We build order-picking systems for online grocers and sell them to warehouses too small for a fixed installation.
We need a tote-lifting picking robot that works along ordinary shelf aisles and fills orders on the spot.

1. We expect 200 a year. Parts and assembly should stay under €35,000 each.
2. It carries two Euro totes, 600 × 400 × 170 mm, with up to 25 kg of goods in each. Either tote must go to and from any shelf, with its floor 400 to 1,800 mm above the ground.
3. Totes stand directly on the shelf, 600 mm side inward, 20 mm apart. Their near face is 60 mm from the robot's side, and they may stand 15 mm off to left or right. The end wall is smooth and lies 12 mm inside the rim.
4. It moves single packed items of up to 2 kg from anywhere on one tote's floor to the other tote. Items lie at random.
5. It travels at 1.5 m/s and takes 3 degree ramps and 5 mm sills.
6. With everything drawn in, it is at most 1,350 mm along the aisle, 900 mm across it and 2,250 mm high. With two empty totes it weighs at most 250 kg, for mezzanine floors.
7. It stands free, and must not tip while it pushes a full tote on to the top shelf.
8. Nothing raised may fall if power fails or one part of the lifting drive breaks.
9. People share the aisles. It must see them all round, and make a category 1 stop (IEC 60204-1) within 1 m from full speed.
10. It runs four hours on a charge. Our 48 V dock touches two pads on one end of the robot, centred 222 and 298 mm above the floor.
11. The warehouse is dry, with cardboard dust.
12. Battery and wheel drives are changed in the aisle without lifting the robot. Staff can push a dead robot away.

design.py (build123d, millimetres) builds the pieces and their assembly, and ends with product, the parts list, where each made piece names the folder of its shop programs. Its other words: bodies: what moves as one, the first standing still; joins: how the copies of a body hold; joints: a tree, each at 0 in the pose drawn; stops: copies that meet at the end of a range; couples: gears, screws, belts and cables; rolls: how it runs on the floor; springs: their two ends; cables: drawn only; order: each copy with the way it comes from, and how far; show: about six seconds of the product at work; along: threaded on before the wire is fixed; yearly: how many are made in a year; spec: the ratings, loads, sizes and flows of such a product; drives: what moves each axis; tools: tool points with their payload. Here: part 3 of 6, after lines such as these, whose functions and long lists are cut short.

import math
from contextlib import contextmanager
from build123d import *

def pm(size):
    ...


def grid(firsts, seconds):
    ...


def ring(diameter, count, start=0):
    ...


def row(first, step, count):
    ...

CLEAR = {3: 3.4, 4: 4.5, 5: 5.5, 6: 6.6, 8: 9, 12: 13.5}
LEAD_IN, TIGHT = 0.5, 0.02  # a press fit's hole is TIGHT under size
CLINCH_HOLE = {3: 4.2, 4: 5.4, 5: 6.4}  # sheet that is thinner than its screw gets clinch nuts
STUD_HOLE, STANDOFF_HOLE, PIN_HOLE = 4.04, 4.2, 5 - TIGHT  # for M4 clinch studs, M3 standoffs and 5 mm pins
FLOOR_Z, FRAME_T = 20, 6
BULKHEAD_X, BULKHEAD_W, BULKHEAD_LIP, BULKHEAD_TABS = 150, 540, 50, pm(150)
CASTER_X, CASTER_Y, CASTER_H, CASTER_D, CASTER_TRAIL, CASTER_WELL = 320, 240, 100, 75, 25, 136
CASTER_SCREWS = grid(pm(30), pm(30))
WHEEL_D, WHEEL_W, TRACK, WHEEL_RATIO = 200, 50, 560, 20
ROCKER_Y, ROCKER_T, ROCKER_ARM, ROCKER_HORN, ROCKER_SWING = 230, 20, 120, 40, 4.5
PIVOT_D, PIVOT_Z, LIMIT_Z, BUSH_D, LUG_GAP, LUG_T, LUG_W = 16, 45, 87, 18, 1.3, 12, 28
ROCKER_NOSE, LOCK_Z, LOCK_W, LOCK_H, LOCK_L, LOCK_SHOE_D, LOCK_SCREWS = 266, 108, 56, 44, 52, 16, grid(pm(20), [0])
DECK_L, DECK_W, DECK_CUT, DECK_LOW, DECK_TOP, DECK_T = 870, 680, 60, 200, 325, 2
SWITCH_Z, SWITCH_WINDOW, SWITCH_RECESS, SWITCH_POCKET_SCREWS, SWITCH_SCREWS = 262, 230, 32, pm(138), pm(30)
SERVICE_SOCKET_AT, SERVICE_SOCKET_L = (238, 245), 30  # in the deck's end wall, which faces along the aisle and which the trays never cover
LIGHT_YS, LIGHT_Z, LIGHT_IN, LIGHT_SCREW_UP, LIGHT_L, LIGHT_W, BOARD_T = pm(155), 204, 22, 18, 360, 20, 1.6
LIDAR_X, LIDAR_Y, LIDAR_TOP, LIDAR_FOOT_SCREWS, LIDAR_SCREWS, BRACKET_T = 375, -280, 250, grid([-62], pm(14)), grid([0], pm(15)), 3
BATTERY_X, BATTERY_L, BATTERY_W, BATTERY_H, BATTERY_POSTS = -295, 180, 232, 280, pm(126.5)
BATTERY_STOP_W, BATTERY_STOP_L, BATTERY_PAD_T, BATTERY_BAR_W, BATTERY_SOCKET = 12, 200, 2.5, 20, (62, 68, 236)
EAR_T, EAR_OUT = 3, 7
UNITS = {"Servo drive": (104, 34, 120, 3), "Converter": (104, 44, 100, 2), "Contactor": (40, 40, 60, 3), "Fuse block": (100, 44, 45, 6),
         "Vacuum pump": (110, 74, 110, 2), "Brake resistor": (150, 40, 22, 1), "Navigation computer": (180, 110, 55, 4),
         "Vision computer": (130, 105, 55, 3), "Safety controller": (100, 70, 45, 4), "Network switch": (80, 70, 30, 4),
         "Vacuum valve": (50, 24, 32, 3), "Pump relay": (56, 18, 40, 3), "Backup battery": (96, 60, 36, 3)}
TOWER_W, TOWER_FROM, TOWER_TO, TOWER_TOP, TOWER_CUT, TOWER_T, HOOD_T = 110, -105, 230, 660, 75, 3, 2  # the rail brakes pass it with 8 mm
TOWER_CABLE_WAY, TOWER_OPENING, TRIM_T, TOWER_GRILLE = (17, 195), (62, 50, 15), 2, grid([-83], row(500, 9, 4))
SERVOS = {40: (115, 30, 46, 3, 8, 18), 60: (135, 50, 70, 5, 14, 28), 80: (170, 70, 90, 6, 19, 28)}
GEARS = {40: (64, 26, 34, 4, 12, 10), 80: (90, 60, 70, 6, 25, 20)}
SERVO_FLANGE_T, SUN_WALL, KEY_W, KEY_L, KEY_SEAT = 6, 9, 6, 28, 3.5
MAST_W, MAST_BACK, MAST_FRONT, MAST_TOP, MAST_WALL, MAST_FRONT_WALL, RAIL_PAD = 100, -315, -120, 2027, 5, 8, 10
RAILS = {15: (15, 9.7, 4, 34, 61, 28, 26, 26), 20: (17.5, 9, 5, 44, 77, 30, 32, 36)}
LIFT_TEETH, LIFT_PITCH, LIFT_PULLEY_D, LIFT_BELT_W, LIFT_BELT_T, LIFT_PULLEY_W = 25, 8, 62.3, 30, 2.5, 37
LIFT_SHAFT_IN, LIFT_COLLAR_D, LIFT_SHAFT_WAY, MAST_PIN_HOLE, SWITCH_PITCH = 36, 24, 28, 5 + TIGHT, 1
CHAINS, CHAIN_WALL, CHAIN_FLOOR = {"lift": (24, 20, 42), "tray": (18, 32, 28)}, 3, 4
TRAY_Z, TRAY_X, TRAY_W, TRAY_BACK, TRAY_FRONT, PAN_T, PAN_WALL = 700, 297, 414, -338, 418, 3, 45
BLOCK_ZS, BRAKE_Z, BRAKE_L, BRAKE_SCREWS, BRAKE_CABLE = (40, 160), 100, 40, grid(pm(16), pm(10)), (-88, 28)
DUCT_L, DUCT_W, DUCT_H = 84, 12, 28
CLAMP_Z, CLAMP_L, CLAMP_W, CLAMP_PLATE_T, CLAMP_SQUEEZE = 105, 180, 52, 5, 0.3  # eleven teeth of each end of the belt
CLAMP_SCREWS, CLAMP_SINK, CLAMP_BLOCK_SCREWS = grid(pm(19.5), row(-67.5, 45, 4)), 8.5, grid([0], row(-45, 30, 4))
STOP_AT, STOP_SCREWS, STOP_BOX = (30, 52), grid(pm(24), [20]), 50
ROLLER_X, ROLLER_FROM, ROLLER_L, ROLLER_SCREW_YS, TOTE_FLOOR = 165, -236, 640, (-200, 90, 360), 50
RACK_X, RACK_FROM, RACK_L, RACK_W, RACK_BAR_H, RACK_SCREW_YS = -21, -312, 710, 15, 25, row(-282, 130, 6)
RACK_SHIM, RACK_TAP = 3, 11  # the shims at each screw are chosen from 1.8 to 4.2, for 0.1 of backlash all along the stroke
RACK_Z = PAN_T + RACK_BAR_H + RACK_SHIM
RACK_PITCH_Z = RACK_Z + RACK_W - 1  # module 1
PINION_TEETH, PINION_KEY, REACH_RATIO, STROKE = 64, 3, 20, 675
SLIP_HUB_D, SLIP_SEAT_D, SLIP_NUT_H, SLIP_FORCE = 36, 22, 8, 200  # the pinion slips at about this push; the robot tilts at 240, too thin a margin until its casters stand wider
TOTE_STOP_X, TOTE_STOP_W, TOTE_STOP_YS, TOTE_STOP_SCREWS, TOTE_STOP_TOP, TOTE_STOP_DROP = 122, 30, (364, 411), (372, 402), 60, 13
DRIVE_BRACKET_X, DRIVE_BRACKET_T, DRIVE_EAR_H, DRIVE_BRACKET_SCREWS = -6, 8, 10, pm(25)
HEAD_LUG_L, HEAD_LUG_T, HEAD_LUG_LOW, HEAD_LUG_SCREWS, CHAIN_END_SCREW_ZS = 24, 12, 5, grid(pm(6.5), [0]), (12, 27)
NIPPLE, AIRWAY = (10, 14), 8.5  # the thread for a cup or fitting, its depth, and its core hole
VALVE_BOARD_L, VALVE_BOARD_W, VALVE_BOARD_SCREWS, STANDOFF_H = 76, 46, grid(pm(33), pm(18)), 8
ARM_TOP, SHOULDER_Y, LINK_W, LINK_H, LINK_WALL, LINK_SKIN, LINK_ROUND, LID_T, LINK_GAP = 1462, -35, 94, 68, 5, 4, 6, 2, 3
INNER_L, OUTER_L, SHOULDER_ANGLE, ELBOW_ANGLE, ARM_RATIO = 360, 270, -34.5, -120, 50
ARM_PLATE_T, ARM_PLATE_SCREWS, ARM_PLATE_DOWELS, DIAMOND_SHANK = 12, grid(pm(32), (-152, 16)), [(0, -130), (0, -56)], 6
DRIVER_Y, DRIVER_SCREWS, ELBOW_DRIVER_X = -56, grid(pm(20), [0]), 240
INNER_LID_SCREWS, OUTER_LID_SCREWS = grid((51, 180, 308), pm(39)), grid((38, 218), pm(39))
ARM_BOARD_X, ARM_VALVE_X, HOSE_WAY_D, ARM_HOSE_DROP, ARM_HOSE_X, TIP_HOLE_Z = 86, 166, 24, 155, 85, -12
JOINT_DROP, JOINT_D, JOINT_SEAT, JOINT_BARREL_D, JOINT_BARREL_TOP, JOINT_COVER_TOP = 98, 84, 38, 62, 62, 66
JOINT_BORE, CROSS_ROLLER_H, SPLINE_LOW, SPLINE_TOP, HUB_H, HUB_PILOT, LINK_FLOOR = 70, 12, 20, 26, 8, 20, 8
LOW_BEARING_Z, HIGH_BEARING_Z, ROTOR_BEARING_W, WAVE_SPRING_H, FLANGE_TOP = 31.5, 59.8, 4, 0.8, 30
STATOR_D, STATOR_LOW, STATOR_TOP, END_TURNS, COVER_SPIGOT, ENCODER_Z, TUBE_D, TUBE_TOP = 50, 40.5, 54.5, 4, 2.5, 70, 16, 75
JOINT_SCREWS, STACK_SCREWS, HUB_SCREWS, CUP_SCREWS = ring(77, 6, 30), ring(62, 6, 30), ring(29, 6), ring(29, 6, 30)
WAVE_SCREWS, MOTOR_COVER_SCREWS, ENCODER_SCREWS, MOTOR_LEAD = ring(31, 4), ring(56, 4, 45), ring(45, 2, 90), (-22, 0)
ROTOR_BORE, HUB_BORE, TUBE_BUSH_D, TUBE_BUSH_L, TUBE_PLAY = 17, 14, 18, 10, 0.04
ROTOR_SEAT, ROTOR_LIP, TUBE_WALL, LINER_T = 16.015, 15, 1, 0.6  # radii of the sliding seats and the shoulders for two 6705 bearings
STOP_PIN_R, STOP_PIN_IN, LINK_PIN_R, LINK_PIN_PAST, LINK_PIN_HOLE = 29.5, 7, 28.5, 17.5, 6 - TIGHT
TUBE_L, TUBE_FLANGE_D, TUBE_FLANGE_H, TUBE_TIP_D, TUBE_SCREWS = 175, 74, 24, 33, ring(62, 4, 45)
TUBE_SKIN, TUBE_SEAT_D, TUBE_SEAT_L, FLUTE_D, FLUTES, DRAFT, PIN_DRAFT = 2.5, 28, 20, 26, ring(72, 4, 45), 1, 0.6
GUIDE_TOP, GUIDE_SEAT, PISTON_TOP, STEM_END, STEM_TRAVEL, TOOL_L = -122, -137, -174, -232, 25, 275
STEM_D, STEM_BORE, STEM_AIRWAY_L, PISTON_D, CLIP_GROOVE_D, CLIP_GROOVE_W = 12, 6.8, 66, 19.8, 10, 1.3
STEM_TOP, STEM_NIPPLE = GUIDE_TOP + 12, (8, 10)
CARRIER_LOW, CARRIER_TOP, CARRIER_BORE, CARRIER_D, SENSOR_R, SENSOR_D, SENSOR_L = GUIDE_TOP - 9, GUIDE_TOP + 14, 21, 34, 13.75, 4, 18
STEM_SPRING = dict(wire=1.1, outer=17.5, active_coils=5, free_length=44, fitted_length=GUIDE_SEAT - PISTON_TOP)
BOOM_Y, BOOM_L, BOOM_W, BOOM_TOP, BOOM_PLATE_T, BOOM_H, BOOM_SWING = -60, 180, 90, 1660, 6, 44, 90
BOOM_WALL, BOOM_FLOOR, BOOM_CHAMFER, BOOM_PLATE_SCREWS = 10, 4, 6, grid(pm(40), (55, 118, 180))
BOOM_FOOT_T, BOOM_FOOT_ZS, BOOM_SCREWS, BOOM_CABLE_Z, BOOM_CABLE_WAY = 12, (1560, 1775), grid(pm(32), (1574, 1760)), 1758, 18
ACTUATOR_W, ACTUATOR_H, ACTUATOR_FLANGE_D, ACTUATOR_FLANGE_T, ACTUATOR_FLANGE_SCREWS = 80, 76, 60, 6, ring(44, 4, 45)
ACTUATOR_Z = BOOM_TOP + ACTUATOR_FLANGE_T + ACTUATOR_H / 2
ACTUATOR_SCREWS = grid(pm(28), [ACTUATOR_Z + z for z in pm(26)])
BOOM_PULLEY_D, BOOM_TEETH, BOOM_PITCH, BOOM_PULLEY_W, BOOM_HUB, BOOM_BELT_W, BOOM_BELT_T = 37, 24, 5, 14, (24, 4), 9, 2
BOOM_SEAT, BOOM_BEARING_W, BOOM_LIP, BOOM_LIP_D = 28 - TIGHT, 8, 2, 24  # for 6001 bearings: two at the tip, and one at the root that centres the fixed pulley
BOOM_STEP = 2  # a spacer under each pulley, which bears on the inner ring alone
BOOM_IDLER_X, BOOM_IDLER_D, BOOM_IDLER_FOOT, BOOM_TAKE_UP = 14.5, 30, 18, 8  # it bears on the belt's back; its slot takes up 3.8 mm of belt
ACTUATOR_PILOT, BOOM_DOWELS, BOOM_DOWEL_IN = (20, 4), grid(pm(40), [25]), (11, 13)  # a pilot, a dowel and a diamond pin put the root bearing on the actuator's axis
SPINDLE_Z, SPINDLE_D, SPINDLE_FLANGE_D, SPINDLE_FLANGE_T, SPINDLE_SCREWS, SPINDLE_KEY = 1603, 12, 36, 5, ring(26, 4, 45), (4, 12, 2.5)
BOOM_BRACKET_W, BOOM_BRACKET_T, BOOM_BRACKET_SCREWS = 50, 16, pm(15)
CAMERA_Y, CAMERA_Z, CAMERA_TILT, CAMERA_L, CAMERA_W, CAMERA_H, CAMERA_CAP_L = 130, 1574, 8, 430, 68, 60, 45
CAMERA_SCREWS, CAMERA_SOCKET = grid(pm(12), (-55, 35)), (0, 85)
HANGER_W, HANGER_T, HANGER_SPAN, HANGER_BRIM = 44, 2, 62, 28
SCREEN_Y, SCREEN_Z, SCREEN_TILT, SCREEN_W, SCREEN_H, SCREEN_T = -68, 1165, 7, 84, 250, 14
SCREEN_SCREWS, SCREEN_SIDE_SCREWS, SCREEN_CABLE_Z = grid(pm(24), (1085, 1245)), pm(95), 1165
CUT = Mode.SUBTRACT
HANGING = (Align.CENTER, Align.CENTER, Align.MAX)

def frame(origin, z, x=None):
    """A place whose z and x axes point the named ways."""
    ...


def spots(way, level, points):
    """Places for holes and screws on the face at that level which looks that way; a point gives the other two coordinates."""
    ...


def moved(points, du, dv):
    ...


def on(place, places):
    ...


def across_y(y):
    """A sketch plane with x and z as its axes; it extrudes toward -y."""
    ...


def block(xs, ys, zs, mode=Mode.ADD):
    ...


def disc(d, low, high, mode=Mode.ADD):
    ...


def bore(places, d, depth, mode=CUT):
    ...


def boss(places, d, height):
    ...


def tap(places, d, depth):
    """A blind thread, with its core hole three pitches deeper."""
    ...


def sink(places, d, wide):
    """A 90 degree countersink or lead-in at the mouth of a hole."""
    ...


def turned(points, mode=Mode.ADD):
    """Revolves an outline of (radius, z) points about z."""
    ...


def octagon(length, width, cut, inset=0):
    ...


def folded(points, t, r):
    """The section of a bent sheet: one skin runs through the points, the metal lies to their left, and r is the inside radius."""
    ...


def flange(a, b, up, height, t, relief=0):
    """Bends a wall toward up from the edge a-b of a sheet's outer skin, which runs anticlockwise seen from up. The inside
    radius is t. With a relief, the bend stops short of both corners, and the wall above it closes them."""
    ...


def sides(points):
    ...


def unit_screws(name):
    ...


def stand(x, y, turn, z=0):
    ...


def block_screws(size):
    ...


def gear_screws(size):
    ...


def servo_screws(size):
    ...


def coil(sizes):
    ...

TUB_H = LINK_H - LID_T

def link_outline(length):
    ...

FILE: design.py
def make_outer_lid():
    with BuildPart() as lid:
        extrude(link_outline(OUTER_L), LID_T)
        for points, d in ((OUTER_LID_SCREWS + moved(TUBE_SCREWS, OUTER_L, 0), CLEAR[4]), ([(OUTER_L, 0)], HOSE_WAY_D),
                          (moved(VALVE_BOARD_SCREWS, ARM_BOARD_X, 0), STANDOFF_HOLE), (moved(unit_screws("Vacuum valve"), ARM_VALVE_X, 0), STUD_HOLE)):
            bore(spots("+z", LID_T, points), d, LID_T)
    return lid.part


def make_elbow_collar():
    """The neck between the links, in the cartridge's frame; its rim makes a dust labyrinth with the outer link."""
    r, rim, top = LINK_W / 2, 1.5 - HUB_H, JOINT_DROP - TUB_H - 0.3
    with BuildPart() as collar:
        turned([(r - 3, rim), (r, rim), (r, top), (JOINT_D / 2 + 0.2, top), (JOINT_D / 2 + 0.2, 0), (JOINT_BORE / 2 + 0.2, 0),
                (JOINT_BORE / 2 + 0.2, -0.5), (LINK_PIN_R + 6, -0.5), (LINK_PIN_R + 6, -3), (r - 3, -3)])
        bore(spots("+z", 0, JOINT_SCREWS), CLEAR[4], 3)
    return collar.part


def tube_form(inset, length):
    """The suction tube's outside, or with an inset its room. Four flutes under the flange let a key reach the screws."""
    top, waist, knee = TUBE_FLANGE_D / 2 - inset, (22.5 - inset, -85), -TUBE_FLANGE_H - 3
    tip = waist[0] - (22.5 - TUBE_TIP_D / 2) * (length + waist[1]) / (TUBE_L + waist[1])
    with BuildPart(mode=Mode.PRIVATE) as form:
        with BuildSketch(Plane.XZ):
            with BuildLine():
                Spline((top - 0.5, knee), (30 - inset, -50), waist, tangents=((-1, -30), (-1, -15)))
                Polyline(waist, (tip, -length), (0, -length), (0, 0), (top, 0), (top - 0.5, knee))
            make_face()
        revolve(axis=Axis.Z)
        with Locations(*spots("+z", inset - TUBE_FLANGE_H, FLUTES)):
            Cone(FLUTE_D / 2 + inset + 100 * math.tan(math.radians(DRAFT)), FLUTE_D / 2 + inset, 100, align=HANGING, mode=CUT)
    return form.part


def tube_body():
    with BuildPart(mode=Mode.PRIVATE) as body:
        add(tube_form(0, TUBE_L))
        for points, top, d, depth in (([(0, 0)], TUBE_SEAT_L - TUBE_L, TUBE_SEAT_D, TUBE_SEAT_L), (TUBE_SCREWS, 0, CLEAR[4], TUBE_FLANGE_H)):
            with Locations(*spots("+z", top, points)):
                Cone(d / 2 + depth * math.tan(math.radians(PIN_DRAFT)), d / 2, depth, align=HANGING, mode=CUT)
    return body.part


def tube_room():
    with BuildPart(mode=Mode.PRIVATE) as room:
        add(tube_form(TUBE_SKIN, TUBE_L - TUBE_SEAT_L))
        with Locations(*TUBE_SCREWS):
            Cone(4 + TUBE_FLANGE_H * math.tan(math.radians(DRAFT)), 4, TUBE_FLANGE_H, align=HANGING, mode=CUT)  # bosses
    return room.part


def make_suction_tube():
    with BuildPart() as tube:
        add(tube_body())
        add(tube_room(), mode=CUT)
    return tube.part


def make_guide_bush():
    seat, neck, spigot = TUBE_SEAT_D / 2 - 0.05, TUBE_SEAT_L - TUBE_L, CARRIER_BORE / 2 - 0.05
    with BuildPart() as bush:
        turned([(10, -TUBE_L - 3), (15.5, -TUBE_L - 3), (15.5, -TUBE_L), (seat, -TUBE_L), (seat, neck), (12, neck + 2), (12, CARRIER_LOW),
                (spigot, CARRIER_LOW), (spigot, GUIDE_TOP - LEAD_IN), (spigot - LEAD_IN, GUIDE_TOP),
                (STEM_D / 2, GUIDE_TOP), (STEM_D / 2, GUIDE_SEAT + 0.3), (STEM_D / 2 + 0.3, GUIDE_SEAT), (10, GUIDE_SEAT)])
    return bush.part


def make_sensor_carrier():
    """Stands on the guide bush's shoulder; the Hall switch goes down to the floor of its hole, level with the top of the bush."""
    inside, outside = CARRIER_BORE / 2, CARRIER_D / 2
    with BuildPart() as carrier:
        turned([(inside, CARRIER_LOW), (outside - 1.5, CARRIER_LOW), (outside, GUIDE_TOP - 2), (outside, CARRIER_TOP), (inside, CARRIER_TOP)])
        bore(spots("+z", CARRIER_TOP, [(0, -SENSOR_R)]), SENSOR_D + 0.2, CARRIER_TOP - GUIDE_TOP)
    return carrier.part


def make_pick_stem():
    """Hollow; a DIN 6799 clip holds it up, and its shoulder ends the spring's travel."""
    r, piston, stop, top, groove = STEM_D / 2 - 0.03, PISTON_D / 2, GUIDE_SEAT - STEM_TRAVEL, STEM_TOP, GUIDE_TOP + CLIP_GROOVE_W
    with BuildPart() as stem:
        turned([(AIRWAY / 2, STEM_END), (piston - LEAD_IN, STEM_END), (piston, STEM_END + LEAD_IN), (piston, PISTON_TOP), (7, PISTON_TOP), (7, stop), (r, stop), (r, GUIDE_TOP),
                (CLIP_GROOVE_D / 2, GUIDE_TOP), (CLIP_GROOVE_D / 2, groove), (r, groove), (r, top - LEAD_IN), (r - LEAD_IN, top), (STEM_BORE / 2, top),
                (STEM_BORE / 2, STEM_END + STEM_AIRWAY_L + 0.5), (AIRWAY / 2, STEM_END + STEM_AIRWAY_L)])
        bore(spots("-z", STEM_END, [(0, 0)]), *NIPPLE)
        bore(spots("+z", top, [(0, 0)]), *STEM_NIPPLE)
    return stem.part


def make_stem_spring():
    return coil(STEM_SPRING)


# ================================================================ camera boom and screen
CAMERA = Pos(0, CAMERA_Y, CAMERA_Z) * Rot(CAMERA_TILT, 0, 0)
SCREEN = Pos(0, SCREEN_Y, SCREEN_Z) * Rot(SCREEN_TILT, 0, 0) * frame((0, 0, 0), "+y", "-x")
BOOM = stand(0, BOOM_Y, 0)  # the boom's pieces lie about its axis
BOOM_UNDER, BOOM_ROOT = BOOM_TOP - BOOM_PLATE_T, MAST_FRONT + BOOM_FOOT_T
BOOM_LOW = BOOM_UNDER - BOOM_H
BOOM_BEARING_Z = BOOM_LOW + BOOM_LIP
BOOM_HUB_Z = BOOM_BEARING_Z + 2 * BOOM_BEARING_W
BOOM_PULLEY_TOP, BOOM_INSIDE = BOOM_HUB_Z + BOOM_STEP + BOOM_HUB[1] + BOOM_PULLEY_W, BOOM_W / 2 - BOOM_WALL
BOOM_ROOMS = [(pm(BOOM_INSIDE), (-BOOM_INSIDE, BOOM_L + BOOM_INSIDE), BOOM_INSIDE - 1, BOOM_HUB_Z), (pm(BOOM_INSIDE - 1), (25, BOOM_L - 25), 12, BOOM_LOW + BOOM_FLOOR)]
BOOM_SEATS, BOOM_IDLER_AT, BOOM_BELT_Z = [(0, BOOM_BEARING_W), (BOOM_L, 2 * BOOM_BEARING_W)], (BOOM_IDLER_X, BOOM_L / 2), BOOM_PULLEY_TOP - BOOM_PULLEY_W / 2
BOOM_FOOT_SCREWS, SPINDLE_KEY_Z = ACTUATOR_SCREWS + grid(BOOM_BRACKET_SCREWS, [SPINDLE_Z - BOOM_BRACKET_T / 2]), BOOM_HUB_Z + 9


def boom_outline():
    with BuildSketch(mode=Mode.PRIVATE) as outline:
        with Locations((0, BOOM_L / 2)):
            SlotCenterToCenter(BOOM_L, BOOM_W, rotation=90)
    return outline.sketch


def make_boom_foot():
    with BuildPart() as foot:
        with BuildSketch(across_y(BOOM_ROOT)):
            with Locations((0, sum(BOOM_FOOT_ZS) / 2)):
                RectangleRounded(LINK_W, BOOM_FOOT_ZS[1] - BOOM_FOOT_ZS[0], 6)
        extrude(amount=BOOM_FOOT_T)
        bore(spots("-y", MAST_FRONT, BOOM_SCREWS + BOOM_FOOT_SCREWS), CLEAR[6], BOOM_FOOT_T)
        bore(spots("-y", MAST_FRONT, BOOM_FOOT_SCREWS), 11, 6.5)
        bore(spots("-y", MAST_FRONT, grid([0], (ACTUATOR_Z, BOOM_CABLE_Z))), BOOM_CABLE_WAY, BOOM_FOOT_T)
    return foot.part


def make_boom_bracket():
    """Keeps the fixed pulley's spindle from turning. The root bearing places the spindle, and the bracket's screws are drawn tight last."""
    back, low = BOOM_ROOT - BOOM_Y, SPINDLE_Z - BOOM_BRACKET_T
    with BuildPart() as bracket:
        block(pm(BOOM_BRACKET_W / 2), (back, SPINDLE_FLANGE_D / 2 + 2), (low, SPINDLE_Z))
        bore(spots("+z", SPINDLE_Z, SPINDLE_SCREWS), CLEAR[4], BOOM_BRACKET_T)
        tap(spots("-y", back, grid(BOOM_BRACKET_SCREWS, [low + BOOM_BRACKET_T / 2])), 6, 16)
    return bracket.part

def make_boom_body():
    """A trough for the belt. The seats at its root and its tip are bored in one set-up, and fix the pulleys' distance."""
    with BuildPart() as body:
        extrude(Plane.XY.offset(BOOM_LOW) * boom_outline(), BOOM_H)
        chamfer(body.edges().group_by(Axis.Z)[0], BOOM_CHAMFER)
        for xs, ys, r, floor in BOOM_ROOMS:
            with BuildSketch(Plane.XY.offset(floor)):
                with Locations((0, sum(ys) / 2)):
                    RectangleRounded(xs[1] - xs[0], ys[1] - ys[0], r)
            extrude(amount=BOOM_H, mode=CUT)
        for y, depth in BOOM_SEATS:
            seat = spots("+z", BOOM_HUB_Z, [(0, y)])
            bore(seat, BOOM_LIP_D, BOOM_H)
            bore(seat, BOOM_SEAT, depth)
            sink(seat, BOOM_SEAT, BOOM_SEAT + 2 * LEAD_IN)
        with BuildSketch(Plane.XY.offset(BOOM_LOW)):
            with Locations(BOOM_IDLER_AT):
                SlotCenterToCenter(BOOM_TAKE_UP, CLEAR[6])
        extrude(amount=BOOM_FLOOR, mode=CUT)
        for point, d, depth in zip(BOOM_DOWELS, (PIN_HOLE, DIAMOND_SHANK - TIGHT), BOOM_DOWEL_IN):
            bore(spots("+z", BOOM_UNDER, [point]), d, depth)
        tap(spots("+z", BOOM_UNDER, BOOM_PLATE_SCREWS), 4, 10)
    return body.part


def make_boom_plate():
    with BuildPart() as plate:
        extrude(boom_outline(), BOOM_PLATE_T)
        bore(spots("+z", BOOM_PLATE_T, BOOM_PLATE_SCREWS), CLEAR[4], BOOM_PLATE_T)
        bore(spots("+z", BOOM_PLATE_T, ACTUATOR_FLANGE_SCREWS), CLEAR[5], BOOM_PLATE_T)
        bore(spots("+z", BOOM_PLATE_T, BOOM_DOWELS), MAST_PIN_HOLE, BOOM_PLATE_T)
        bore(spots("+z", BOOM_PLATE_T, [(0, 0)]), ACTUATOR_PILOT[0], BOOM_PLATE_T)
    return plate.part


def make_boom_spindle():
    """One under each pulley. It ends short of the pulley's face, so that the end screw draws the stack tight."""
    r, top, flange_top, (key_w, key_l, key_seat) = SPINDLE_D / 2 - 0.005, BOOM_PULLEY_TOP - 1, SPINDLE_Z + SPINDLE_FLANGE_T, SPINDLE_KEY
    with BuildPart() as spindle:
        turned([(0, SPINDLE_Z), (SPINDLE_FLANGE_D / 2, SPINDLE_Z), (SPINDLE_FLANGE_D / 2, flange_top), (8, flange_top), (8, BOOM_BEARING_Z), (r, BOOM_BEARING_Z),
                (r, top - LEAD_IN), (r - LEAD_IN, top), (0, top)])
        with BuildSketch(Plane.YZ.offset(SPINDLE_D / 2)):
            with Locations((0, SPINDLE_KEY_Z)):
                SlotOverall(key_l, key_w, rotation=90)  # for a DIN 6885 key
        extrude(amount=-key_seat, mode=CUT)
        bore(spots("-z", SPINDLE_Z, SPINDLE_SCREWS), 4, SPINDLE_FLANGE_T)
        tap(spots("+z", top, [(0, 0)]), 4, 9)
    return spindle.part


def make_camera_hanger():
    """A hat section whose brims slope with the camera."""
    slope, tip = math.tan(math.radians(CAMERA_TILT)), BOOM_Y + BOOM_L
    back, front = (tip + y for y in pm(HANGER_SPAN / 2))
    brims = [(y, CAMERA_Z + (y - CAMERA_Y) * slope) for y in (back - HANGER_BRIM, back, front, front + HANGER_BRIM)]
    with BuildPart() as hanger:
        section = folded([*brims[:2], (back, SPINDLE_Z - HANGER_T), (front, SPINDLE_Z - HANGER_T), *brims[2:]], HANGER_T, HANGER_T)
        extrude(Plane.YZ * section, HANGER_W / 2, both=True)
        bore(spots("+z", SPINDLE_Z, moved(SPINDLE_SCREWS, 0, tip)), CLEAR[4], HANGER_T)
        bore(on(CAMERA, spots("+z", HANGER_T, CAMERA_SCREWS)), CLEAR[5], HANGER_T)
    return hanger.part


def screen_side_screws(level):
    points = grid(SCREEN_SIDE_SCREWS, [-8])
    return spots("+x", level, points) + spots("-x", -level, points)


def make_screen_holder():
    """A pan on the mast, whose walls slope with the screen."""
    t, x = DECK_T, SCREEN_W / 2 - 2 * DECK_T
    low, high = (SCREEN_Z + z for z in pm(SCREEN_H / 2 - 13))
    with BuildPart() as holder:
        block(pm(x), (MAST_FRONT, MAST_FRONT + t), (low, high))
        for (a, b), height in zip(sides([(-x, high), (x, high), (x, low), (-x, low)]), (36, 70, 64, 70)):
            flange((a[0], MAST_FRONT, a[1]), (b[0], MAST_FRONT, b[1]), "+y", height, t, relief=2)
        split(bisect_by=Plane(SCREEN), keep=Keep.BOTTOM)
        bore(spots("+y", MAST_FRONT + t, SCREEN_SCREWS), CLEAR[5], t)
        bore(spots("+y", MAST_FRONT + t, [(0, SCREEN_CABLE_Z)]), 20, t)
        bore(on(SCREEN, screen_side_screws(SCREEN_W / 2)), CLEAR[4], t)
    return holder.part


# ================================================================ standard parts
CAP_HEADS = {3: (5.5, 2.5), 4: (7, 3), 5: (8.5, 4), 6: (10, 5), 8: (13, 6)}  # ISO 4762: head and key
BUTTON_HEADS = {3: (5.7, 1.65, 2), 4: (7.6, 2.2, 2.5), 5: (9.5, 2.75, 3), 6: (10.5, 3.3, 4)}  # ISO 7380: head, height and key


def hexagon(af, low, high, mode=Mode.ADD):
    extrude(Face(Wire.make_polygon([(*p, low) for p in ring(af / math.cos(math.pi / 6), 6)])), high - low, mode=mode)


def shank(d, length):
    return [(0, -length), (0.38 * d, -length), (d / 2, 0.12 * d - length), (d / 2, 0)]


def cap_screw(d, length):
    head, key = CAP_HEADS[d]
    with BuildPart() as screw:
        turned([*shank(d, length), (head / 2, 0), (head / 2, 0.9 * d), (0.45 * head, d), (0, d)])
        hexagon(key, 0.45 * d, d, CUT)
    return screw.part


def button_screw(d, length):
    head, height, key = BUTTON_HEADS[d]
    with BuildPart() as screw:
        turned([*shank(d, length), (head / 2, 0), (head / 2, 0.15 * height), (0.42 * head, 0.55 * height), (0.23 * head, height), (0, height)])
        hexagon(key, 0.4 * height, height, CUT)
    return screw.part


def countersunk_screw(d, length):
    with BuildPart() as screw:
        turned([*shank(d, length)[:-1], (d / 2, -0.62 * d), (1.12 * d, 0), (0, 0)])
        hexagon(0.625 * d, -0.45 * d, 0, CUT)
    return screw.part


def tapping_screw(d, length):
    with BuildPart() as screw:
        turned([(0, -length), (0.1 * d, -length), (d / 2, 0.8 * d - length), (d / 2, 0), (0.94 * d, 0), (0.94 * d, 0.45 * d), (0.64 * d, 0.82 * d), (0, 0.82 * d)])
        block(pm(0.45 * d), pm(0.1 * d), (0.4 * d, d), CUT)
        block(pm(0.1 * d), pm(0.45 * d), (0.4 * d, d), CUT)
    return screw.part


def shoulder_screw(d, length, thread, thread_length):
    """ISO 7379; its shoulder ends at z = 0. The shank is 0.04 under size."""
    with BuildPart() as screw:
        turned([*shank(thread, thread_length), (d / 2 - 0.02, 0), (d / 2 - 0.02, length), (0.75 * d, length), (0.75 * d, length + 0.7 * d), (0, length + 0.7 * d)])
        hexagon(d / 2, length + 0.3 * d, length + 0.7 * d, CUT)
    return screw.part


def threaded_rod(d, length):
    with BuildPart() as rod:
        turned([*shank(d, length), (0, 0)])
    return rod.part


def dowel(d, length):
    with BuildPart() as pin:
        turned([(0, 0), (0.4 * d, 0), (d / 2, 0.1 * d), (d / 2, length - 0.1 * d), (0.4 * d, length), (0, length)])
    return pin.part


def diamond_pin():
    """Two narrow lands on its nose clock a piece about its dowel, and allow 0.1 along y; its shank is shut in between the pieces."""
    with BuildPart() as pin:
        with BuildSketch():
            Polygon((2.5, -0.7), (2.5, 0.7), (0, 1.9), (-2.5, 0.7), (-2.5, -0.7), (0, -1.9), align=None)
            Circle(2.46, mode=Mode.INTERSECT)
        extrude(amount=7)
        with Locations((0, 0, 7)):
            add(dowel(DIAMOND_SHANK, ARM_PLATE_T))
    return pin.part


def sleeve(inside, outside, high, low=0):
    with BuildPart() as part:
        disc(outside, low, high)
        disc(inside, low, high, CUT)
    return part.part


def set_screw(d, length):
    with BuildPart() as screw:
        turned([*shank(d, length), (0, 0)])
        hexagon(d / 2, -d / 2, 0, CUT)
    return screw.part


def clinch_nut(d, body, height):
    with BuildPart() as nut:
        turned([(d / 2, -0.9), (CLINCH_HOLE[d] / 2, -0.9), (CLINCH_HOLE[d] / 2, 0), (body / 2, 0), (body / 2, height), (d / 2, height)])
    return nut.part


def clinch_stud():
    with BuildPart() as stud:
        turned([(0, 0), (2, 0), (2, 11.52), (1.52, 12), (0, 12)])
    return stud.part


def lock_nut():
    with BuildPart() as nut:
        hexagon(7, 0, 3.2)
        turned([(0, 3.2), (3.3, 3.2), (2.8, 5), (0, 5)])
        disc(4, 0, 5, CUT)
    return nut.part


def grommet(hole, t):
    r = hole / 2
    with BuildPart() as part:
        turned([(r - 1.5, -1.5), (r + 1.5, -1.5), (r + 1.5, 0), (r, 0), (r, t), (r + 1.5, t), (r + 1.5, t + 1.5), (r - 1.5, t + 1.5)])
    return part.part


def edge_trim():
    """Round the deck's opening under the tower; the deck's top is z = 0."""
    length, width, r = TOWER_OPENING
    with BuildPart() as trim:
        for grow, low, high, mode in ((4, -DECK_T - 1, 1, Mode.ADD), (5, -DECK_T, 0, CUT), (0, -DECK_T, 0, Mode.ADD), (-TRIM_T, -DECK_T - 1, 1, CUT)):
            with BuildSketch(Plane.XY.offset(low)):
                RectangleRounded(length + 2 * grow, width + 2 * grow, r + grow)
            extrude(amount=high - low, mode=mode)
    return trim.part


def cable_liner():
    """In a joint's hollow; its flange lies on the cable tube."""
    with BuildPart() as liner:
        r, low = HUB_BORE / 2 - 0.05, -HUB_H - 4
        turned([(r - LINER_T, low), (r, low), (r, TUBE_TOP), (TUBE_D / 2, TUBE_TOP), (TUBE_D / 2, TUBE_TOP + LINER_T), (r, TUBE_TOP + LINER_T), (r - LINER_T, TUBE_TOP)])
    return liner.part


def key(width, length):
    with BuildPart() as part:
        with BuildSketch(Plane.YZ):
            SlotOverall(length, width, rotation=90)
        extrude(amount=width)
    return part.part


def e_clip():
    with BuildPart() as clip:
        add(sleeve(10, 20, 1.2))
        block((0, 11), pm(4.2), (0, 1.2), CUT)
    return clip.part


def flanged_bush():
    with BuildPart() as bush:
        turned([(PIVOT_D / 2 + 0.01, -9), (BUSH_D / 2 + 0.02, -9), (BUSH_D / 2 + 0.02, 0), (12, 0), (12, 1), (PIVOT_D / 2 + 0.01, 1)])
    return bush.part


def buffer(d, height, stud):
    with BuildPart() as part:
        turned([(0, -stud), (2, -stud), (2, 0), (d / 2, 0), (d / 2, height - 1.5), (d / 2 - 1.5, height), (0, height)])
    return part.part


def pillar():
    length = TOWER_W - TOWER_T - HOOD_T
    with BuildPart() as part:
        hexagon(8, 0, length)
        disc(4, 0, 12, CUT)
        disc(4, length - 10, length, CUT)
    return part.part


# ================================================================ bought drives (z along the shaft, from the mounting face)
def servo_case(size):
    length, pilot, circle, screw, shaft, _ = SERVOS[size]
    relief = (size * math.sqrt(2) - circle + CAP_HEADS[screw][0] + 1) / math.sqrt(2)  # lets a key reach the flange screws
    with BuildPart() as case:
        with BuildSketch():
            RectangleRounded(size, size, size / 20)
        extrude(amount=-SERVO_FLANGE_T)
        with BuildSketch():
            Polygon(*octagon(size, size, relief), align=None)
        extrude(amount=-length)
        disc(pilot, 0, 2.5)
        disc(size / 2 + 1, -0.6 * length - 0.5, -11.5, CUT)
        disc(shaft + 0.1, -12, 2.5, CUT)
        bore(spots("+z", 0, servo_screws(size)), CLEAR[screw], SERVO_FLANGE_T)
        block((size / 2, size / 2 + 9), pm(7), (8 - length, 30 - length))  # keyed socket for power, brake and encoder
    return case.part


def servo_rotor(size):
    length, *_, shaft, shaft_length = SERVOS[size]
    with BuildPart() as rotor:
        disc(size / 2, -0.6 * length, -12)
        disc(shaft, -12, shaft_length)
    return rotor.part


def hub_screw(size, servo):
    """Where the screw bears that draws the sun gear's slit hub shut."""
    return frame((SERVOS[servo][4] / 2 + SUN_WALL / 2, 3, 9 - GEARS[size][0]), "+y")


def gear_case(size, servo):
    length, pilot, _, screw, collar, _ = GEARS[size]
    with BuildPart() as case:
        disc(size, -0.7 * length, 0)
        disc(pilot - 0.02, 0, 3)
        with BuildSketch(Plane.XY.offset(-length)):
            RectangleRounded(servo, servo, servo / 20)
        extrude(amount=0.3 * length)
        disc(0.65 * size + 0.2, -0.62 * length, -0.44 * length, CUT)
        disc(collar + 6.1, -0.44 * length, 3, CUT)
        disc(SERVOS[servo][4] + 2 * SUN_WALL + 2, -length, -0.62 * length, CUT)
        bore([hub_screw(size, servo) * Pos(0, 0, size)], 8, size)  # for the key
        disc(SERVOS[servo][1] + 0.04, -length, 3 - length, CUT)
        bore(spots("+z", 0, gear_screws(size)), screw, 2.5 * screw)
        bore(spots("-z", -length, servo_screws(servo)), SERVOS[servo][3], 12)
    return case.part


def gear_input(size, servo):
    """The sun gear with its clamping hub."""
    length, shaft = GEARS[size][0], SERVOS[servo][4]
    with BuildPart() as sun:
        disc(shaft + 2 * SUN_WALL, 4 - length, -0.62 * length - 0.5)
        disc(shaft + 4, -0.7 * length, -0.5 * length)
        disc(shaft, -length, SERVOS[servo][5] + 0.2 - length, CUT)
        block((0, size), pm(0.5), (-length, 14 - length), CUT)
        seat = hub_screw(size, servo)
        bore([seat], 3, 20)
        bore([seat], CLEAR[3], 3)
        bore([seat * Pos(0, 0, 20)], 6, 20)
    return sun.part


def carrier(size, servo, out):
    length, *_, collar, _ = GEARS[size]
    disc(0.65 * size, 0.6 - 0.62 * length, -0.44 * length - 0.1)
    disc(collar + 6, -0.5 * length, out)
    disc(SERVOS[servo][4] + 4.1, -length, 0.1 - 0.5 * length, CUT)


HUB_FROM, HUB_TO = ROCKER_T + 2, TRACK / 2 - ROCKER_Y + 3


def wheel_gear_output():
    shaft = GEARS[80][5]
    with BuildPart() as output:
        carrier(80, 60, HUB_FROM)
        disc(shaft, 0, HUB_TO - 1)
        block((0, shaft / 2 + 2.5), pm(KEY_W / 2), (HUB_FROM + 2, HUB_TO - 3))
        bore(spots("+z", HUB_TO - 1, [(0, 0)]), 6, 18)
    return output.part


def keyed_bore(d, low, high, key_w=KEY_W):
    disc(d, low, high, CUT)
    block((0, d / 2 + 0.47 * key_w), pm(key_w / 2), (low, high), CUT)


def lift_gear_output():
    with BuildPart() as output:
        carrier(80, 80, 5)
        keyed_bore(GEARS[80][5], 4 - LIFT_SHAFT_IN, 5)
    return output.part


GEAR_FACE = DRIVE_BRACKET_X + DRIVE_BRACKET_T / 2
PINION_FROM = GEAR_FACE - RACK_X - RACK_W / 2
PINION_TO = PINION_FROM + RACK_W


def reach_gear_output():
    shaft = GEARS[40][5]
    with BuildPart() as output:
        carrier(40, 40, PINION_FROM)
        disc(shaft, 0, PINION_TO - 0.5)
        block((0, shaft / 2 + 1.2), pm(PINION_KEY / 2), (PINION_FROM, PINION_TO - 1))
        bore(spots("+z", PINION_TO - 0.5, [(0, 0)]), 3, 9)
    return output.part


def pinion():
    """It and the rack are drawn to their pitch lines, without teeth"""
    with BuildPart() as wheel:
        disc(PINION_TEETH - 0.2, PINION_FROM, PINION_TO)
        disc(SLIP_SEAT_D + 0.04, PINION_FROM, PINION_TO, CUT)
        disc(SLIP_HUB_D + 1, PINION_FROM, PINION_FROM + 4, CUT)
    return wheel.part


def slip_hub():
    """Keyed to the gear's shaft. Its nut and disc springs press the pinion between two friction linings."""
    with BuildPart() as hub:
        r, seat, top = SLIP_HUB_D / 2, SLIP_SEAT_D / 2, PINION_TO + SLIP_NUT_H
        turned([(0, PINION_FROM), (r, PINION_FROM), (r, PINION_FROM + 4), (seat, PINION_FROM + 4), (seat, PINION_TO), (r, PINION_TO), (r, top), (8.5, top), (8.5, PINION_TO), (0, PINION_TO)])
        keyed_bore(GEARS[40][5], PINION_FROM, PINION_TO, PINION_KEY)
    return hub.part


def rack():
    with BuildPart() as bar:
        block(pm(RACK_W / 2), (RACK_FROM, RACK_FROM + RACK_L), (0, RACK_PITCH_Z - RACK_Z))
        bore(spots("-z", 0, grid([0], RACK_SCREW_YS)), 5, RACK_TAP)
    return bar.part


def boom_actuator():
    """About the boom's axis; its back lies on the boom's foot."""
    back, low = BOOM_ROOT - BOOM_Y, BOOM_TOP + ACTUATOR_FLANGE_T
    with BuildPart() as case:
        block(pm(ACTUATOR_W / 2), (back, ACTUATOR_W / 2), (low, low + ACTUATOR_H))
        fillet(case.edges().filter_by(Axis.Z).group_by(Axis.Y)[-1], 16)
        chamfer(case.edges().group_by(Axis.Z)[-1].filter_by(lambda e: e.center().Y > back + 1), 4)
        boss(spots("+z", low + ACTUATOR_H, grid(pm(30), [back + 16])), 8, 1.5)  # the screws of its cover
        disc(ACTUATOR_FLANGE_D + 0.1, low, low + 12, CUT)
        bore(spots("-y", back, ACTUATOR_SCREWS), 6, 14)
    return case.part


def boom_actuator_output():
    with BuildPart() as output:
        disc(ACTUATOR_FLANGE_D, BOOM_TOP, BOOM_TOP + ACTUATOR_FLANGE_T + 11.9)
        r, low = ACTUATOR_PILOT[0] / 2 - 0.01, BOOM_TOP - ACTUATOR_PILOT[1]
        turned([(0, low), (r - LEAD_IN, low), (r, low + LEAD_IN), (r, BOOM_TOP), (0, BOOM_TOP)])
        bore(spots("-z", BOOM_TOP, ACTUATOR_FLANGE_SCREWS), 5, 10)
    return output.part


def wheel_hub():
    rim, middle = WHEEL_D / 2 - 12, TRACK / 2 - ROCKER_Y
    low, high = middle - WHEEL_W / 2, middle + WHEEL_W / 2
    with BuildPart() as hub:
        turned([(0, HUB_FROM), (22, HUB_FROM), (22, HUB_TO - 10), (rim - 7, HUB_TO - 10), (rim - 7, low), (rim, low), (rim, high), (rim - 7, high), (rim - 7, HUB_TO), (0, HUB_TO)])
        keyed_bore(GEARS[80][5], HUB_FROM, HUB_TO)
        bore(spots("+z", HUB_TO, ring(104, 6)), 30, 10)
    return hub.part


def wheel_tyre():
    middle = TRACK / 2 - ROCKER_Y
    with BuildPart() as tyre:
        add(sleeve(WHEEL_D - 24, WHEEL_D, middle + WHEEL_W / 2, middle - WHEEL_W / 2))
        fillet(tyre.edges().filter_by(GeomType.CIRCLE).group_by(SortBy.RADIUS)[-1], 4)
    return tyre.part


def rocker_lock():
    """Its back lies on the bulkhead. Springs drive the shoe out, and the coil draws it back 1 mm; so does a cam, turned by a hex key from either side."""
    with BuildPart() as case:
        with BuildSketch(Plane.XY.offset(FRAME_T)):
            RectangleRounded(LOCK_W, LOCK_H, 5)
        extrude(amount=LOCK_L)
        disc(LOCK_SHOE_D + 0.1, FRAME_T, FRAME_T + 20, CUT)
        disc(LOCK_SHOE_D + 6.1, FRAME_T + 14, FRAME_T + 20, CUT)
        bore(spots("-z", FRAME_T, LOCK_SCREWS), 6, 14)
        bore(spots("+x", LOCK_W / 2, [(0, LOCK_L)]) + spots("-x", -LOCK_W / 2, [(0, LOCK_L)]), 6, 8)  # for the key
    return case.part


def rocker_lock_shoe():
    """Its lining is hollowed to the rocker's nose."""
    with BuildPart() as shoe:
        disc(LOCK_SHOE_D, -20, FRAME_T + 19)
        disc(LOCK_SHOE_D + 6, FRAME_T + 15, FRAME_T + 19)
        bore(spots("+x", LOCK_SHOE_D, [(PIVOT_Z - LOCK_Z, -ROCKER_ARM - BULKHEAD_X)]), 2 * ROCKER_NOSE + 0.1, 2 * LOCK_SHOE_D)
    return shoe.part


def caster_plate():
    with BuildPart() as plate:
        with BuildSketch(Plane.XY.offset(CASTER_H)):
            RectangleRounded(80, 80, 8)
        extrude(amount=-4)
        disc(58, CASTER_H - 12, CASTER_H)
        disc(14, CASTER_H - 19, CASTER_H)
        disc(22, CASTER_H - 22, CASTER_H - 18.1)
        bore(spots("+z", CASTER_H, CASTER_SCREWS), CLEAR[8], 4)
    return plate.part


def caster_fork():
    axle, top = (-CASTER_TRAIL, CASTER_D / 2), CASTER_H - 12
    with BuildPart() as fork:
        disc(60, top - 6, top)
        for y in (-14, 17):
            with BuildSketch(across_y(y)):
                Polygon((22, top - 3), (-24, top - 3), (axle[0] - 11, axle[1] - 9), (axle[0] + 7, axle[1] - 9), align=None)
            extrude(amount=3)
        bore(spots("+y", 19, [axle]), 10, 38, Mode.ADD)
        disc(14.1, top - 6, top, CUT)
    return fork.part


def caster_wheel():
    with BuildPart() as wheel:
        r = CASTER_D / 2
        turned([(5.05, -13.9), (12, -13.9), (12, -12.5), (r - 3, -12.5), (r, -9), (r, 9), (r - 3, 12.5), (12, 12.5), (12, 13.9), (5.05, 13.9)])
    return wheel.part


def toothed_pulley(d, teeth, pitch, width, hole, hub=None, key_w=None):
    """About its middle, with two flanges; the hub stands on the -z side."""
    with BuildPart() as pulley:
        with BuildSketch():
            Circle(d / 2)
            with Locations(*ring(d - 0.2 * pitch, teeth)):
                Circle(0.31 * pitch, mode=CUT)
        extrude(amount=width / 2 - 1.5, both=True)
        for low in (-width / 2, width / 2 - 1.5):
            disc(d + 0.9 * pitch, low, low + 1.5)
        if hub:
            disc(hub[0], -width / 2 - hub[1], 0)
        if key_w:
            keyed_bore(hole, -width, width, key_w)
        else:
            disc(hole, -width, width, CUT)
    return pulley.part


def idler_core(hole, d, low, high, width):
    """The inner rings of an idler's two bearings, with their spacer and a wide foot."""
    with BuildPart() as core:
        disc(d, low, high)
        disc(d + 6, low, -width / 2 - 0.3)
        for z in (-width / 2 - 1.1, width / 2 + 0.3):
            disc(d + 3, z, z + 0.8)
        disc(hole, low - 2, high + 2, CUT)
    return core.part


def belt(span, d, t, width):
    """Round two pulleys, at the origin and span along x; its teeth are left off"""
    with BuildPart() as loop:
        with BuildSketch():
            with Locations((span / 2, 0)):
                SlotCenterToCenter(span, d + 2 * t)
                SlotCenterToCenter(span, d, mode=CUT)
        extrude(amount=width / 2, both=True)
    return loop.part


def boom_belt():
    """Round both pulleys, about the boom's axis, and bent inward by the idler; its teeth are left off"""
    def loop(r, idler_r):
        wrap = math.asin((r + idler_r) / math.hypot(*BOOM_IDLER_AT)) - math.atan2(*BOOM_IDLER_AT)
        out, mid = Vector(math.cos(wrap), math.sin(wrap)), Vector(BOOM_IDLER_AT)
        a, b = out * r, mid - out * idler_r
        c, d = (Vector(p.X, BOOM_L - p.Y) for p in (b, a))
        return Face(Wire([Edge.make_line(a, b), Edge.make_three_point_arc(b, mid - Vector(idler_r, 0), c), Edge.make_line(c, d),
                          Edge.make_three_point_arc(d, (0, BOOM_L + r), (-r, BOOM_L)), Edge.make_line((-r, BOOM_L), (-r, 0)), Edge.make_three_point_arc((-r, 0), (0, -r), a)]))

    with BuildPart() as part:
        for grow, mode in ((BOOM_BELT_T, Mode.ADD), (0, CUT)):
            extrude(loop(BOOM_PULLEY_D / 2 + grow, BOOM_IDLER_D / 2 + BOOM_BELT_T - grow), BOOM_BELT_W / 2, both=True, mode=mode)
    return part.part


def boom_idler_post():
    """It stands on the trough's floor, and carries the roller's bearings."""
    low, (under, over) = BOOM_LOW + BOOM_FLOOR, (BOOM_BELT_Z + z for z in pm(BOOM_PULLEY_W / 2))
    with BuildPart() as post:
        turned([(0, low), (BOOM_IDLER_FOOT / 2, low), (BOOM_IDLER_FOOT / 2, under - 0.1), (5, under - 0.1), (5, over + 0.1), (7, over + 0.1), (7, over + 2), (0, over + 2)])
        bore(spots("-z", low, [(0, 0)]), 6, 14)
    return post.part


def clamp_plate():
    """The floor of its channel, at z = 0, takes the belt's teeth; its rims end short of the belt's back, so that the screws squeeze the belt."""
    rim = LIFT_BELT_T - CLAMP_SQUEEZE
    with BuildPart() as plate:
        block(pm(CLAMP_W / 2 - 1), pm(CLAMP_L / 2), (-CLAMP_PLATE_T, rim))
        block(pm(LIFT_BELT_W / 2 + 0.3), pm(CLAMP_L / 2), (0, rim), CUT)
        bore(spots("+z", rim, CLAMP_SCREWS), 5, CLAMP_PLATE_T + rim)
    return plate.part


def rail_section(size, play=0):
    half, high = size / 2 + play, RAILS[size][0] + play
    right = [(half, 0), (half, 0.3 * high), (half - 2, 0.45 * high), (half - 2, 0.6 * high), (half, 0.75 * high), (half, high - 1), (half - 1, high)]
    return Plane.XZ * Face(Wire.make_polygon(right + [(-x, z) for x, z in right[::-1]]))


def rail(size, length, screws):
    """It lies on z = 0 and runs along +y."""
    high, web, screw = RAILS[size][:3]
    with BuildPart() as part:
        extrude(rail_section(size), length, dir=(0, 1, 0))
        bore(spots("+z", high, grid([0], screws)), CLEAR[screw], high)
        bore(spots("+z", high, grid([0], screws)), CAP_HEADS[screw][0] + 1, high - web)
    return part.part


def rail_block(size):
    _, _, screw, width, length, top, *_ = RAILS[size]
    with BuildPart() as part:
        block(pm(width / 2), pm(length / 2 - 10), (4.5, top))
        block(pm(width / 2 - 0.5), pm(length / 2), (4.5, top - 1))  # end caps with wipers
        extrude(rail_section(size, 0.04), length, dir=(0, 1, 0), both=True, mode=CUT)
        bore(spots("+z", top, block_screws(size)), screw, 7)
    return part.part


def rail_brake():
    """Springs wedge its jaws on the rail, and the coil at its side frees them."""
    _, _, screw, width, _, top, *_ = RAILS[20]
    with BuildPart() as part:
        block(pm(width / 2), pm(BRAKE_L / 2), (4.5, top))
        block((width / 2, width / 2 + 48), pm(BRAKE_L / 2), (13, top))
        extrude(rail_section(20, 0.04), BRAKE_L, dir=(0, 1, 0), both=True, mode=CUT)
        bore(spots("+z", top, BRAKE_SCREWS), screw, 7)
    return part.part


def tote_stop():
    """A spring raises its blade before the tote's foot, with the cross beam behind it; a solenoid lowers it."""
    with BuildPart() as case:
        block(pm(TOTE_STOP_W / 2), TOTE_STOP_YS, (PAN_T, 40))
        block(pm(6.1), (TOTE_STOP_YS[1] - 16, TOTE_STOP_YS[1]), (30 - TOTE_STOP_DROP, 36), CUT)
        bore(spots("-z", PAN_T, grid([0], TOTE_STOP_SCREWS)), 4, 8)
    return case.part


def tote_stop_blade():
    back = TRAY_FRONT - 3.5
    with BuildPart() as blade:
        block(pm(TOTE_STOP_W / 2), (back, back + 3), (30, TOTE_STOP_TOP))
        block(pm(6), (TOTE_STOP_YS[1] - 15.9, back), (30, 36))
    return blade.part


def roller_track():
    """Small rollers in a channel; it stands on z = 0 and runs along +y."""
    high = TOTE_FLOOR - PAN_T
    with BuildPart() as track:
        block(pm(18), (0, ROLLER_L), (0, high - 4))
        block(pm(16.5), (0, ROLLER_L), (8, high), CUT)
        bore(spots("+x", 17, grid(row(12, 22, 29), [high - 9])), 18, 34, Mode.ADD)
        bore(spots("-z", 0, grid([0], [y - ROLLER_FROM for y in ROLLER_SCREW_YS])), 5, 8)
    return track.part


def energy_chain(kind, length, anchors, tapped):
    """The run of a chain that never leaves its bed, along +y from its anchor on z = 0. Its moving loop is drawn by the cables in it"""
    high, width, _ = CHAINS[kind]
    with BuildPart() as chain:
        block(pm(high / 2), (0, length), (0, width))
        block(pm(high / 2 - CHAIN_WALL), (0, length), (CHAIN_FLOOR, width - 2), CUT)
        with Locations(*[(0, y, width / 2 + 1) for y in row(50, 18, int((length - 50) / 18))]):
            Box(high, 5, width - 8, mode=CUT)
        bore(spots("-z", 0, grid([0], anchors)), 4 if tapped else CLEAR[4], CHAIN_FLOOR)
        if not tapped:
            sink(spots("+z", CHAIN_FLOOR, grid([0], anchors)), CLEAR[4], 9)
            bore(spots("+z", width, grid([0], anchors)), 10, 2)
    return chain.part


def chain_end():
    """The moving end link of a tray chain. It is open at the top, where the leads rise, and tapped in both walls."""
    high, width, _ = CHAINS["tray"]
    with BuildPart() as link:
        block(pm(high / 2), pm(HEAD_LUG_T / 2), (PAN_T + 1, PAN_T + width))
        block(pm(high / 2 - CHAIN_FLOOR), pm(HEAD_LUG_T / 2), (PAN_T + CHAIN_FLOOR, PAN_T + width), CUT)
        bore(spots("+x", high / 2, grid([0], CHAIN_END_SCREW_ZS)), 4, high)
    return link.part


def cable_duct():
    with BuildPart() as duct:
        block(pm(DUCT_L / 2), (0, DUCT_W), (0, DUCT_H))
        block(pm(DUCT_L / 2), (1, DUCT_W - 1), (1, DUCT_H - 1), CUT)
    return duct.part


# ================================================================ bought parts of the joint cartridge, in its frame
def cross_roller_outer():
    with BuildPart() as outer:
        turned([(23.05, 0), (JOINT_BORE / 2 - 0.01, 0), (JOINT_BORE / 2 - 0.01, CROSS_ROLLER_H), (23.05, CROSS_ROLLER_H), (23.05, 8), (25.05, 6), (23.05, 4)])
        bore(spots("-z", 0, STACK_SCREWS), CLEAR[3], CROSS_ROLLER_H)
        bore(spots("-z", 0, STACK_SCREWS), 6, 3.2)
        bore(spots("-z", 0, [(STOP_PIN_R, 0)]), 5, STOP_PIN_IN)
    return outer.part


def cross_roller_inner():
    with BuildPart() as inner:
        turned([(HUB_PILOT / 2, 0), (23, 0), (23, 4), (25, 6), (23, 8), (23, CROSS_ROLLER_H), (HUB_PILOT / 2, CROSS_ROLLER_H)])
        bore(spots("-z", 0, HUB_SCREWS + CUP_SCREWS), 4, CROSS_ROLLER_H)
    return inner.part


def rotor_bearing_outer():
    with BuildPart() as outer:
        turned([(14.65, 0), (16, 0), (16, ROTOR_BEARING_W), (14.65, ROTOR_BEARING_W), (14.65, 2.82), (15.35, 2), (14.65, 1.18)])
    return outer.part


def rotor_bearing_inner():
    with BuildPart() as inner:
        turned([(12.5, 0), (14.4, 0), (14.4, 0.95), (15.3, 2), (14.4, 3.05), (14.4, ROTOR_BEARING_W), (12.5, ROTOR_BEARING_W)])
    return inner.part


def circular_spline():
    with BuildPart() as spline:
        add(sleeve(51.5, JOINT_BORE - 0.02, SPLINE_TOP, SPLINE_LOW))
        bore(spots("+z", SPLINE_TOP, STACK_SCREWS), CLEAR[3], SPLINE_TOP - SPLINE_LOW)
    return spline.part


def flexspline():
    z = CROSS_ROLLER_H
    with BuildPart() as cup:
        turned([(8.6, z - 2), (9.99, z - 2), (9.99, z), (19, z), (19, z + 1), (25.7, z + 1), (25.7, SPLINE_TOP), (25, SPLINE_TOP), (25, z + 1.7), (19, z + 1.7), (19, z + 3), (8.6, z + 3)])
        bore(spots("+z", z + 3, CUP_SCREWS), CLEAR[4], 3)
    return cup.part


def wave_generator():
    with BuildPart() as wave:
        add(sleeve(20.02, 49.9, SPLINE_TOP, SPLINE_LOW))
        bore(spots("-z", SPLINE_LOW, WAVE_SCREWS), CLEAR[3], SPLINE_TOP - SPLINE_LOW)
        bore(spots("-z", SPLINE_LOW, WAVE_SCREWS), 6, 3.2)
    return wave.part


def stator():
    with BuildPart() as part:
        add(sleeve(33, STATOR_D - 0.06, STATOR_TOP, STATOR_LOW))
        add(sleeve(35, 47, STATOR_TOP + END_TURNS, STATOR_LOW - END_TURNS))  # the windings' end turns
    return part.part


def magnet_rotor():
    """Its hub also spaces the two bearings."""
    with BuildPart() as part:
        add(sleeve(25.06, 27.4, HIGH_BEARING_Z, LOW_BEARING_Z + ROTOR_BEARING_W))
        add(sleeve(27, 32, STATOR_TOP, STATOR_LOW))
    return part.part


def motor_ring():
    with BuildPart() as part:
        add(sleeve(25.06, 27.4, ENCODER_Z - 1, HIGH_BEARING_Z + ROTOR_BEARING_W))
        add(sleeve(27, 34, ENCODER_Z - 1, JOINT_COVER_TOP + 0.5))
    return part.part


def encoder_board():
    with BuildPart() as board:
        add(sleeve(18, 52, ENCODER_Z + BOARD_T, ENCODER_Z))
        boss(spots("+z", JOINT_COVER_TOP, ENCODER_SCREWS), 6, ENCODER_Z - JOINT_COVER_TOP)
        block((-27, MOTOR_LEAD[0] + 3), pm(3), (ENCODER_Z, ENCODER_Z + BOARD_T), CUT)
        block((-22, -17), (5, 12), (ENCODER_Z, ENCODER_Z + 5))  # socket
        bore(spots("-z", JOINT_COVER_TOP, ENCODER_SCREWS), CLEAR[3], 6)
    return board.part

def joint_driver():
    with BuildPart() as board:
        with BuildSketch():
            SlotOverall(52, 20)
        extrude(amount=BOARD_T)
        block(pm(15), pm(9), (BOARD_T, 10))
        for x in (-10, 0, 10):
            block((x - 4, x + 4), pm(3), (10, 14))  # sockets
        bore(spots("+z", BOARD_T, DRIVER_SCREWS), 3.2, BOARD_T)
    return board.part


# ================================================================ bought electrics, suction parts and totes
def socket_xs(name):
    length, _, _, count = UNITS[name]
    return [length * ((k + 0.5) / count - 0.5) for k in range(count)]


def unit(name):
    """A case on two ears, ribbed on both long sides, with keyed sockets on top."""
    length, width, height, count = UNITS[name]
    with BuildPart() as case:
        with BuildSketch():
            RectangleRounded(length, width, 3)
        extrude(amount=height)
        block(pm(length / 2 + 2 * EAR_OUT), pm(min(width / 2, 12)), (0, EAR_T))
        if length > 100:
            with Locations(*[(x, y, height / 2 + 4) for x, y in grid(row(-40, 16, 6), pm(width / 2))]):
                Box(8, 8, height - 8, mode=CUT)
        for x in socket_xs(name):
            half = min(9, length / count / 2 - 1.5)
            block((x - half, x + half), pm(min(width / 2 - 5, 14)), (height, height + 6))
        bore(spots("+z", EAR_T, unit_screws(name)), CLEAR[4], EAR_T)
    return case.part


def battery_pad():
    """3 mm thick before the bar presses it."""
    with BuildPart() as pad:
        block(pm(BATTERY_BAR_W / 2), pm(BATTERY_W / 2 - 10), (0, BATTERY_PAD_T))
    return pad.part


def battery():
    with BuildPart() as pack:
        with BuildSketch():
            RectangleRounded(BATTERY_L, BATTERY_W, 8)
        extrude(amount=BATTERY_H)
        for y in pm(BATTERY_W / 2):
            block((-70, -25), (y - 14, y + 14), (BATTERY_H - 50, BATTERY_H - 20), CUT)  # grips
        x, y, z = BATTERY_SOCKET
        block((x - 24, BATTERY_L / 2), (y - 40, y + 40), (z - 6, BATTERY_H), CUT)  # a bay for the plug, under the hatch
        block((x - 12, x + 12), (y - 28, y + 28), (z - 6, z))  # keyed socket
    return pack.part


def lidar():
    with BuildPart() as part:
        with BuildSketch(Plane.XY.offset(LIDAR_TOP)):
            RectangleRounded(70, 70, 12)
        extrude(amount=-45)
        bore(spots("+z", LIDAR_TOP, LIDAR_SCREWS), 5, 10)
    return part.part


def lidar_window():
    with BuildPart() as part:
        turned([(0, 172), (27, 172), (29, 174), (34, LIDAR_TOP - 45), (0, LIDAR_TOP - 45)])
    return part.part


def main_switch():
    """Its body lies behind z = 0."""
    with BuildPart() as switch:
        block(pm(38), pm(22), (-30, 0))
        disc(30, 0, 12)
        block(pm(5), pm(15), (12, 26))
        bore(spots("+z", 0, grid(SWITCH_SCREWS, [0])), 4, 10)
    return switch.part


def stop_box():
    with BuildPart() as box:
        with BuildSketch():
            RectangleRounded(68, 68, 6)
        extrude(amount=STOP_BOX)
        fillet(box.edges().group_by(Axis.Z)[-1], 3)
        bore(spots("+z", STOP_BOX, grid(pm(25), pm(25))), 7, 3)
        bore(spots("+z", STOP_BOX, [(0, 0)]), 22, 14)
        bore(spots("-z", 0, STOP_SCREWS), 4, 10)
    return box.part


def stop_button():
    """A 40 mm mushroom on a 22 mm barrel."""
    with BuildPart() as button:
        turned([(0, -14), (11, -14), (11, 0), (14, 0), (14, 18), (20, 22), (20, 30), (17, 33), (0, 35)])
    return button.part


def push_button():
    """A flush button on a 22 mm barrel."""
    with BuildPart() as button:
        turned([(0, -14), (11, -14), (11, 0), (14.5, 0), (14.5, 9), (13, 11), (11, 11), (11, 9.5), (0, 9.5)])
    return button.part


def release_switch():
    """A selector on a 22 mm barrel, which stays where it is turned."""
    with BuildPart() as switch:
        turned([(0, -14), (11, -14), (11, 0), (14.5, 0), (14.5, 9), (13, 11), (0, 11)])
        block(pm(3), pm(13), (11, 24))
    return switch.part


def service_socket():
    """With its screw cap on."""
    with BuildPart() as part:
        turned([(0, -SERVICE_SOCKET_L), (9, -SERVICE_SOCKET_L), (9, -14), (11, -14), (11, 0), (13, 0), (13, 5), (12, 6), (0, 6)])
    return part.part


def socket_nut():
    with BuildPart() as nut:
        hexagon(27, 0, 4)
        disc(22, 0, 4, CUT)
    return nut.part


def bend_relief():
    """A ribbed sleeve round the camera's cable, where it leaves the mast."""
    r = BOOM_CABLE_WAY / 2
    with BuildPart() as part:
        turned([(3.2, -10), (r - 0.5, -10), (r + 0.02, -9), (r + 0.02, 0), (r + 2, 0), (r + 2, 6), (r, 8), (r, 20), (4.5, 20), (4.5, 60), (3.2, 60)])
        for k, z in enumerate(row(22, 6, 7)):
            turned([(4, z), (r - 1 - 0.3 * k, z), (r - 1 - 0.3 * k, z + 3), (4, z + 3)])
    return part.part
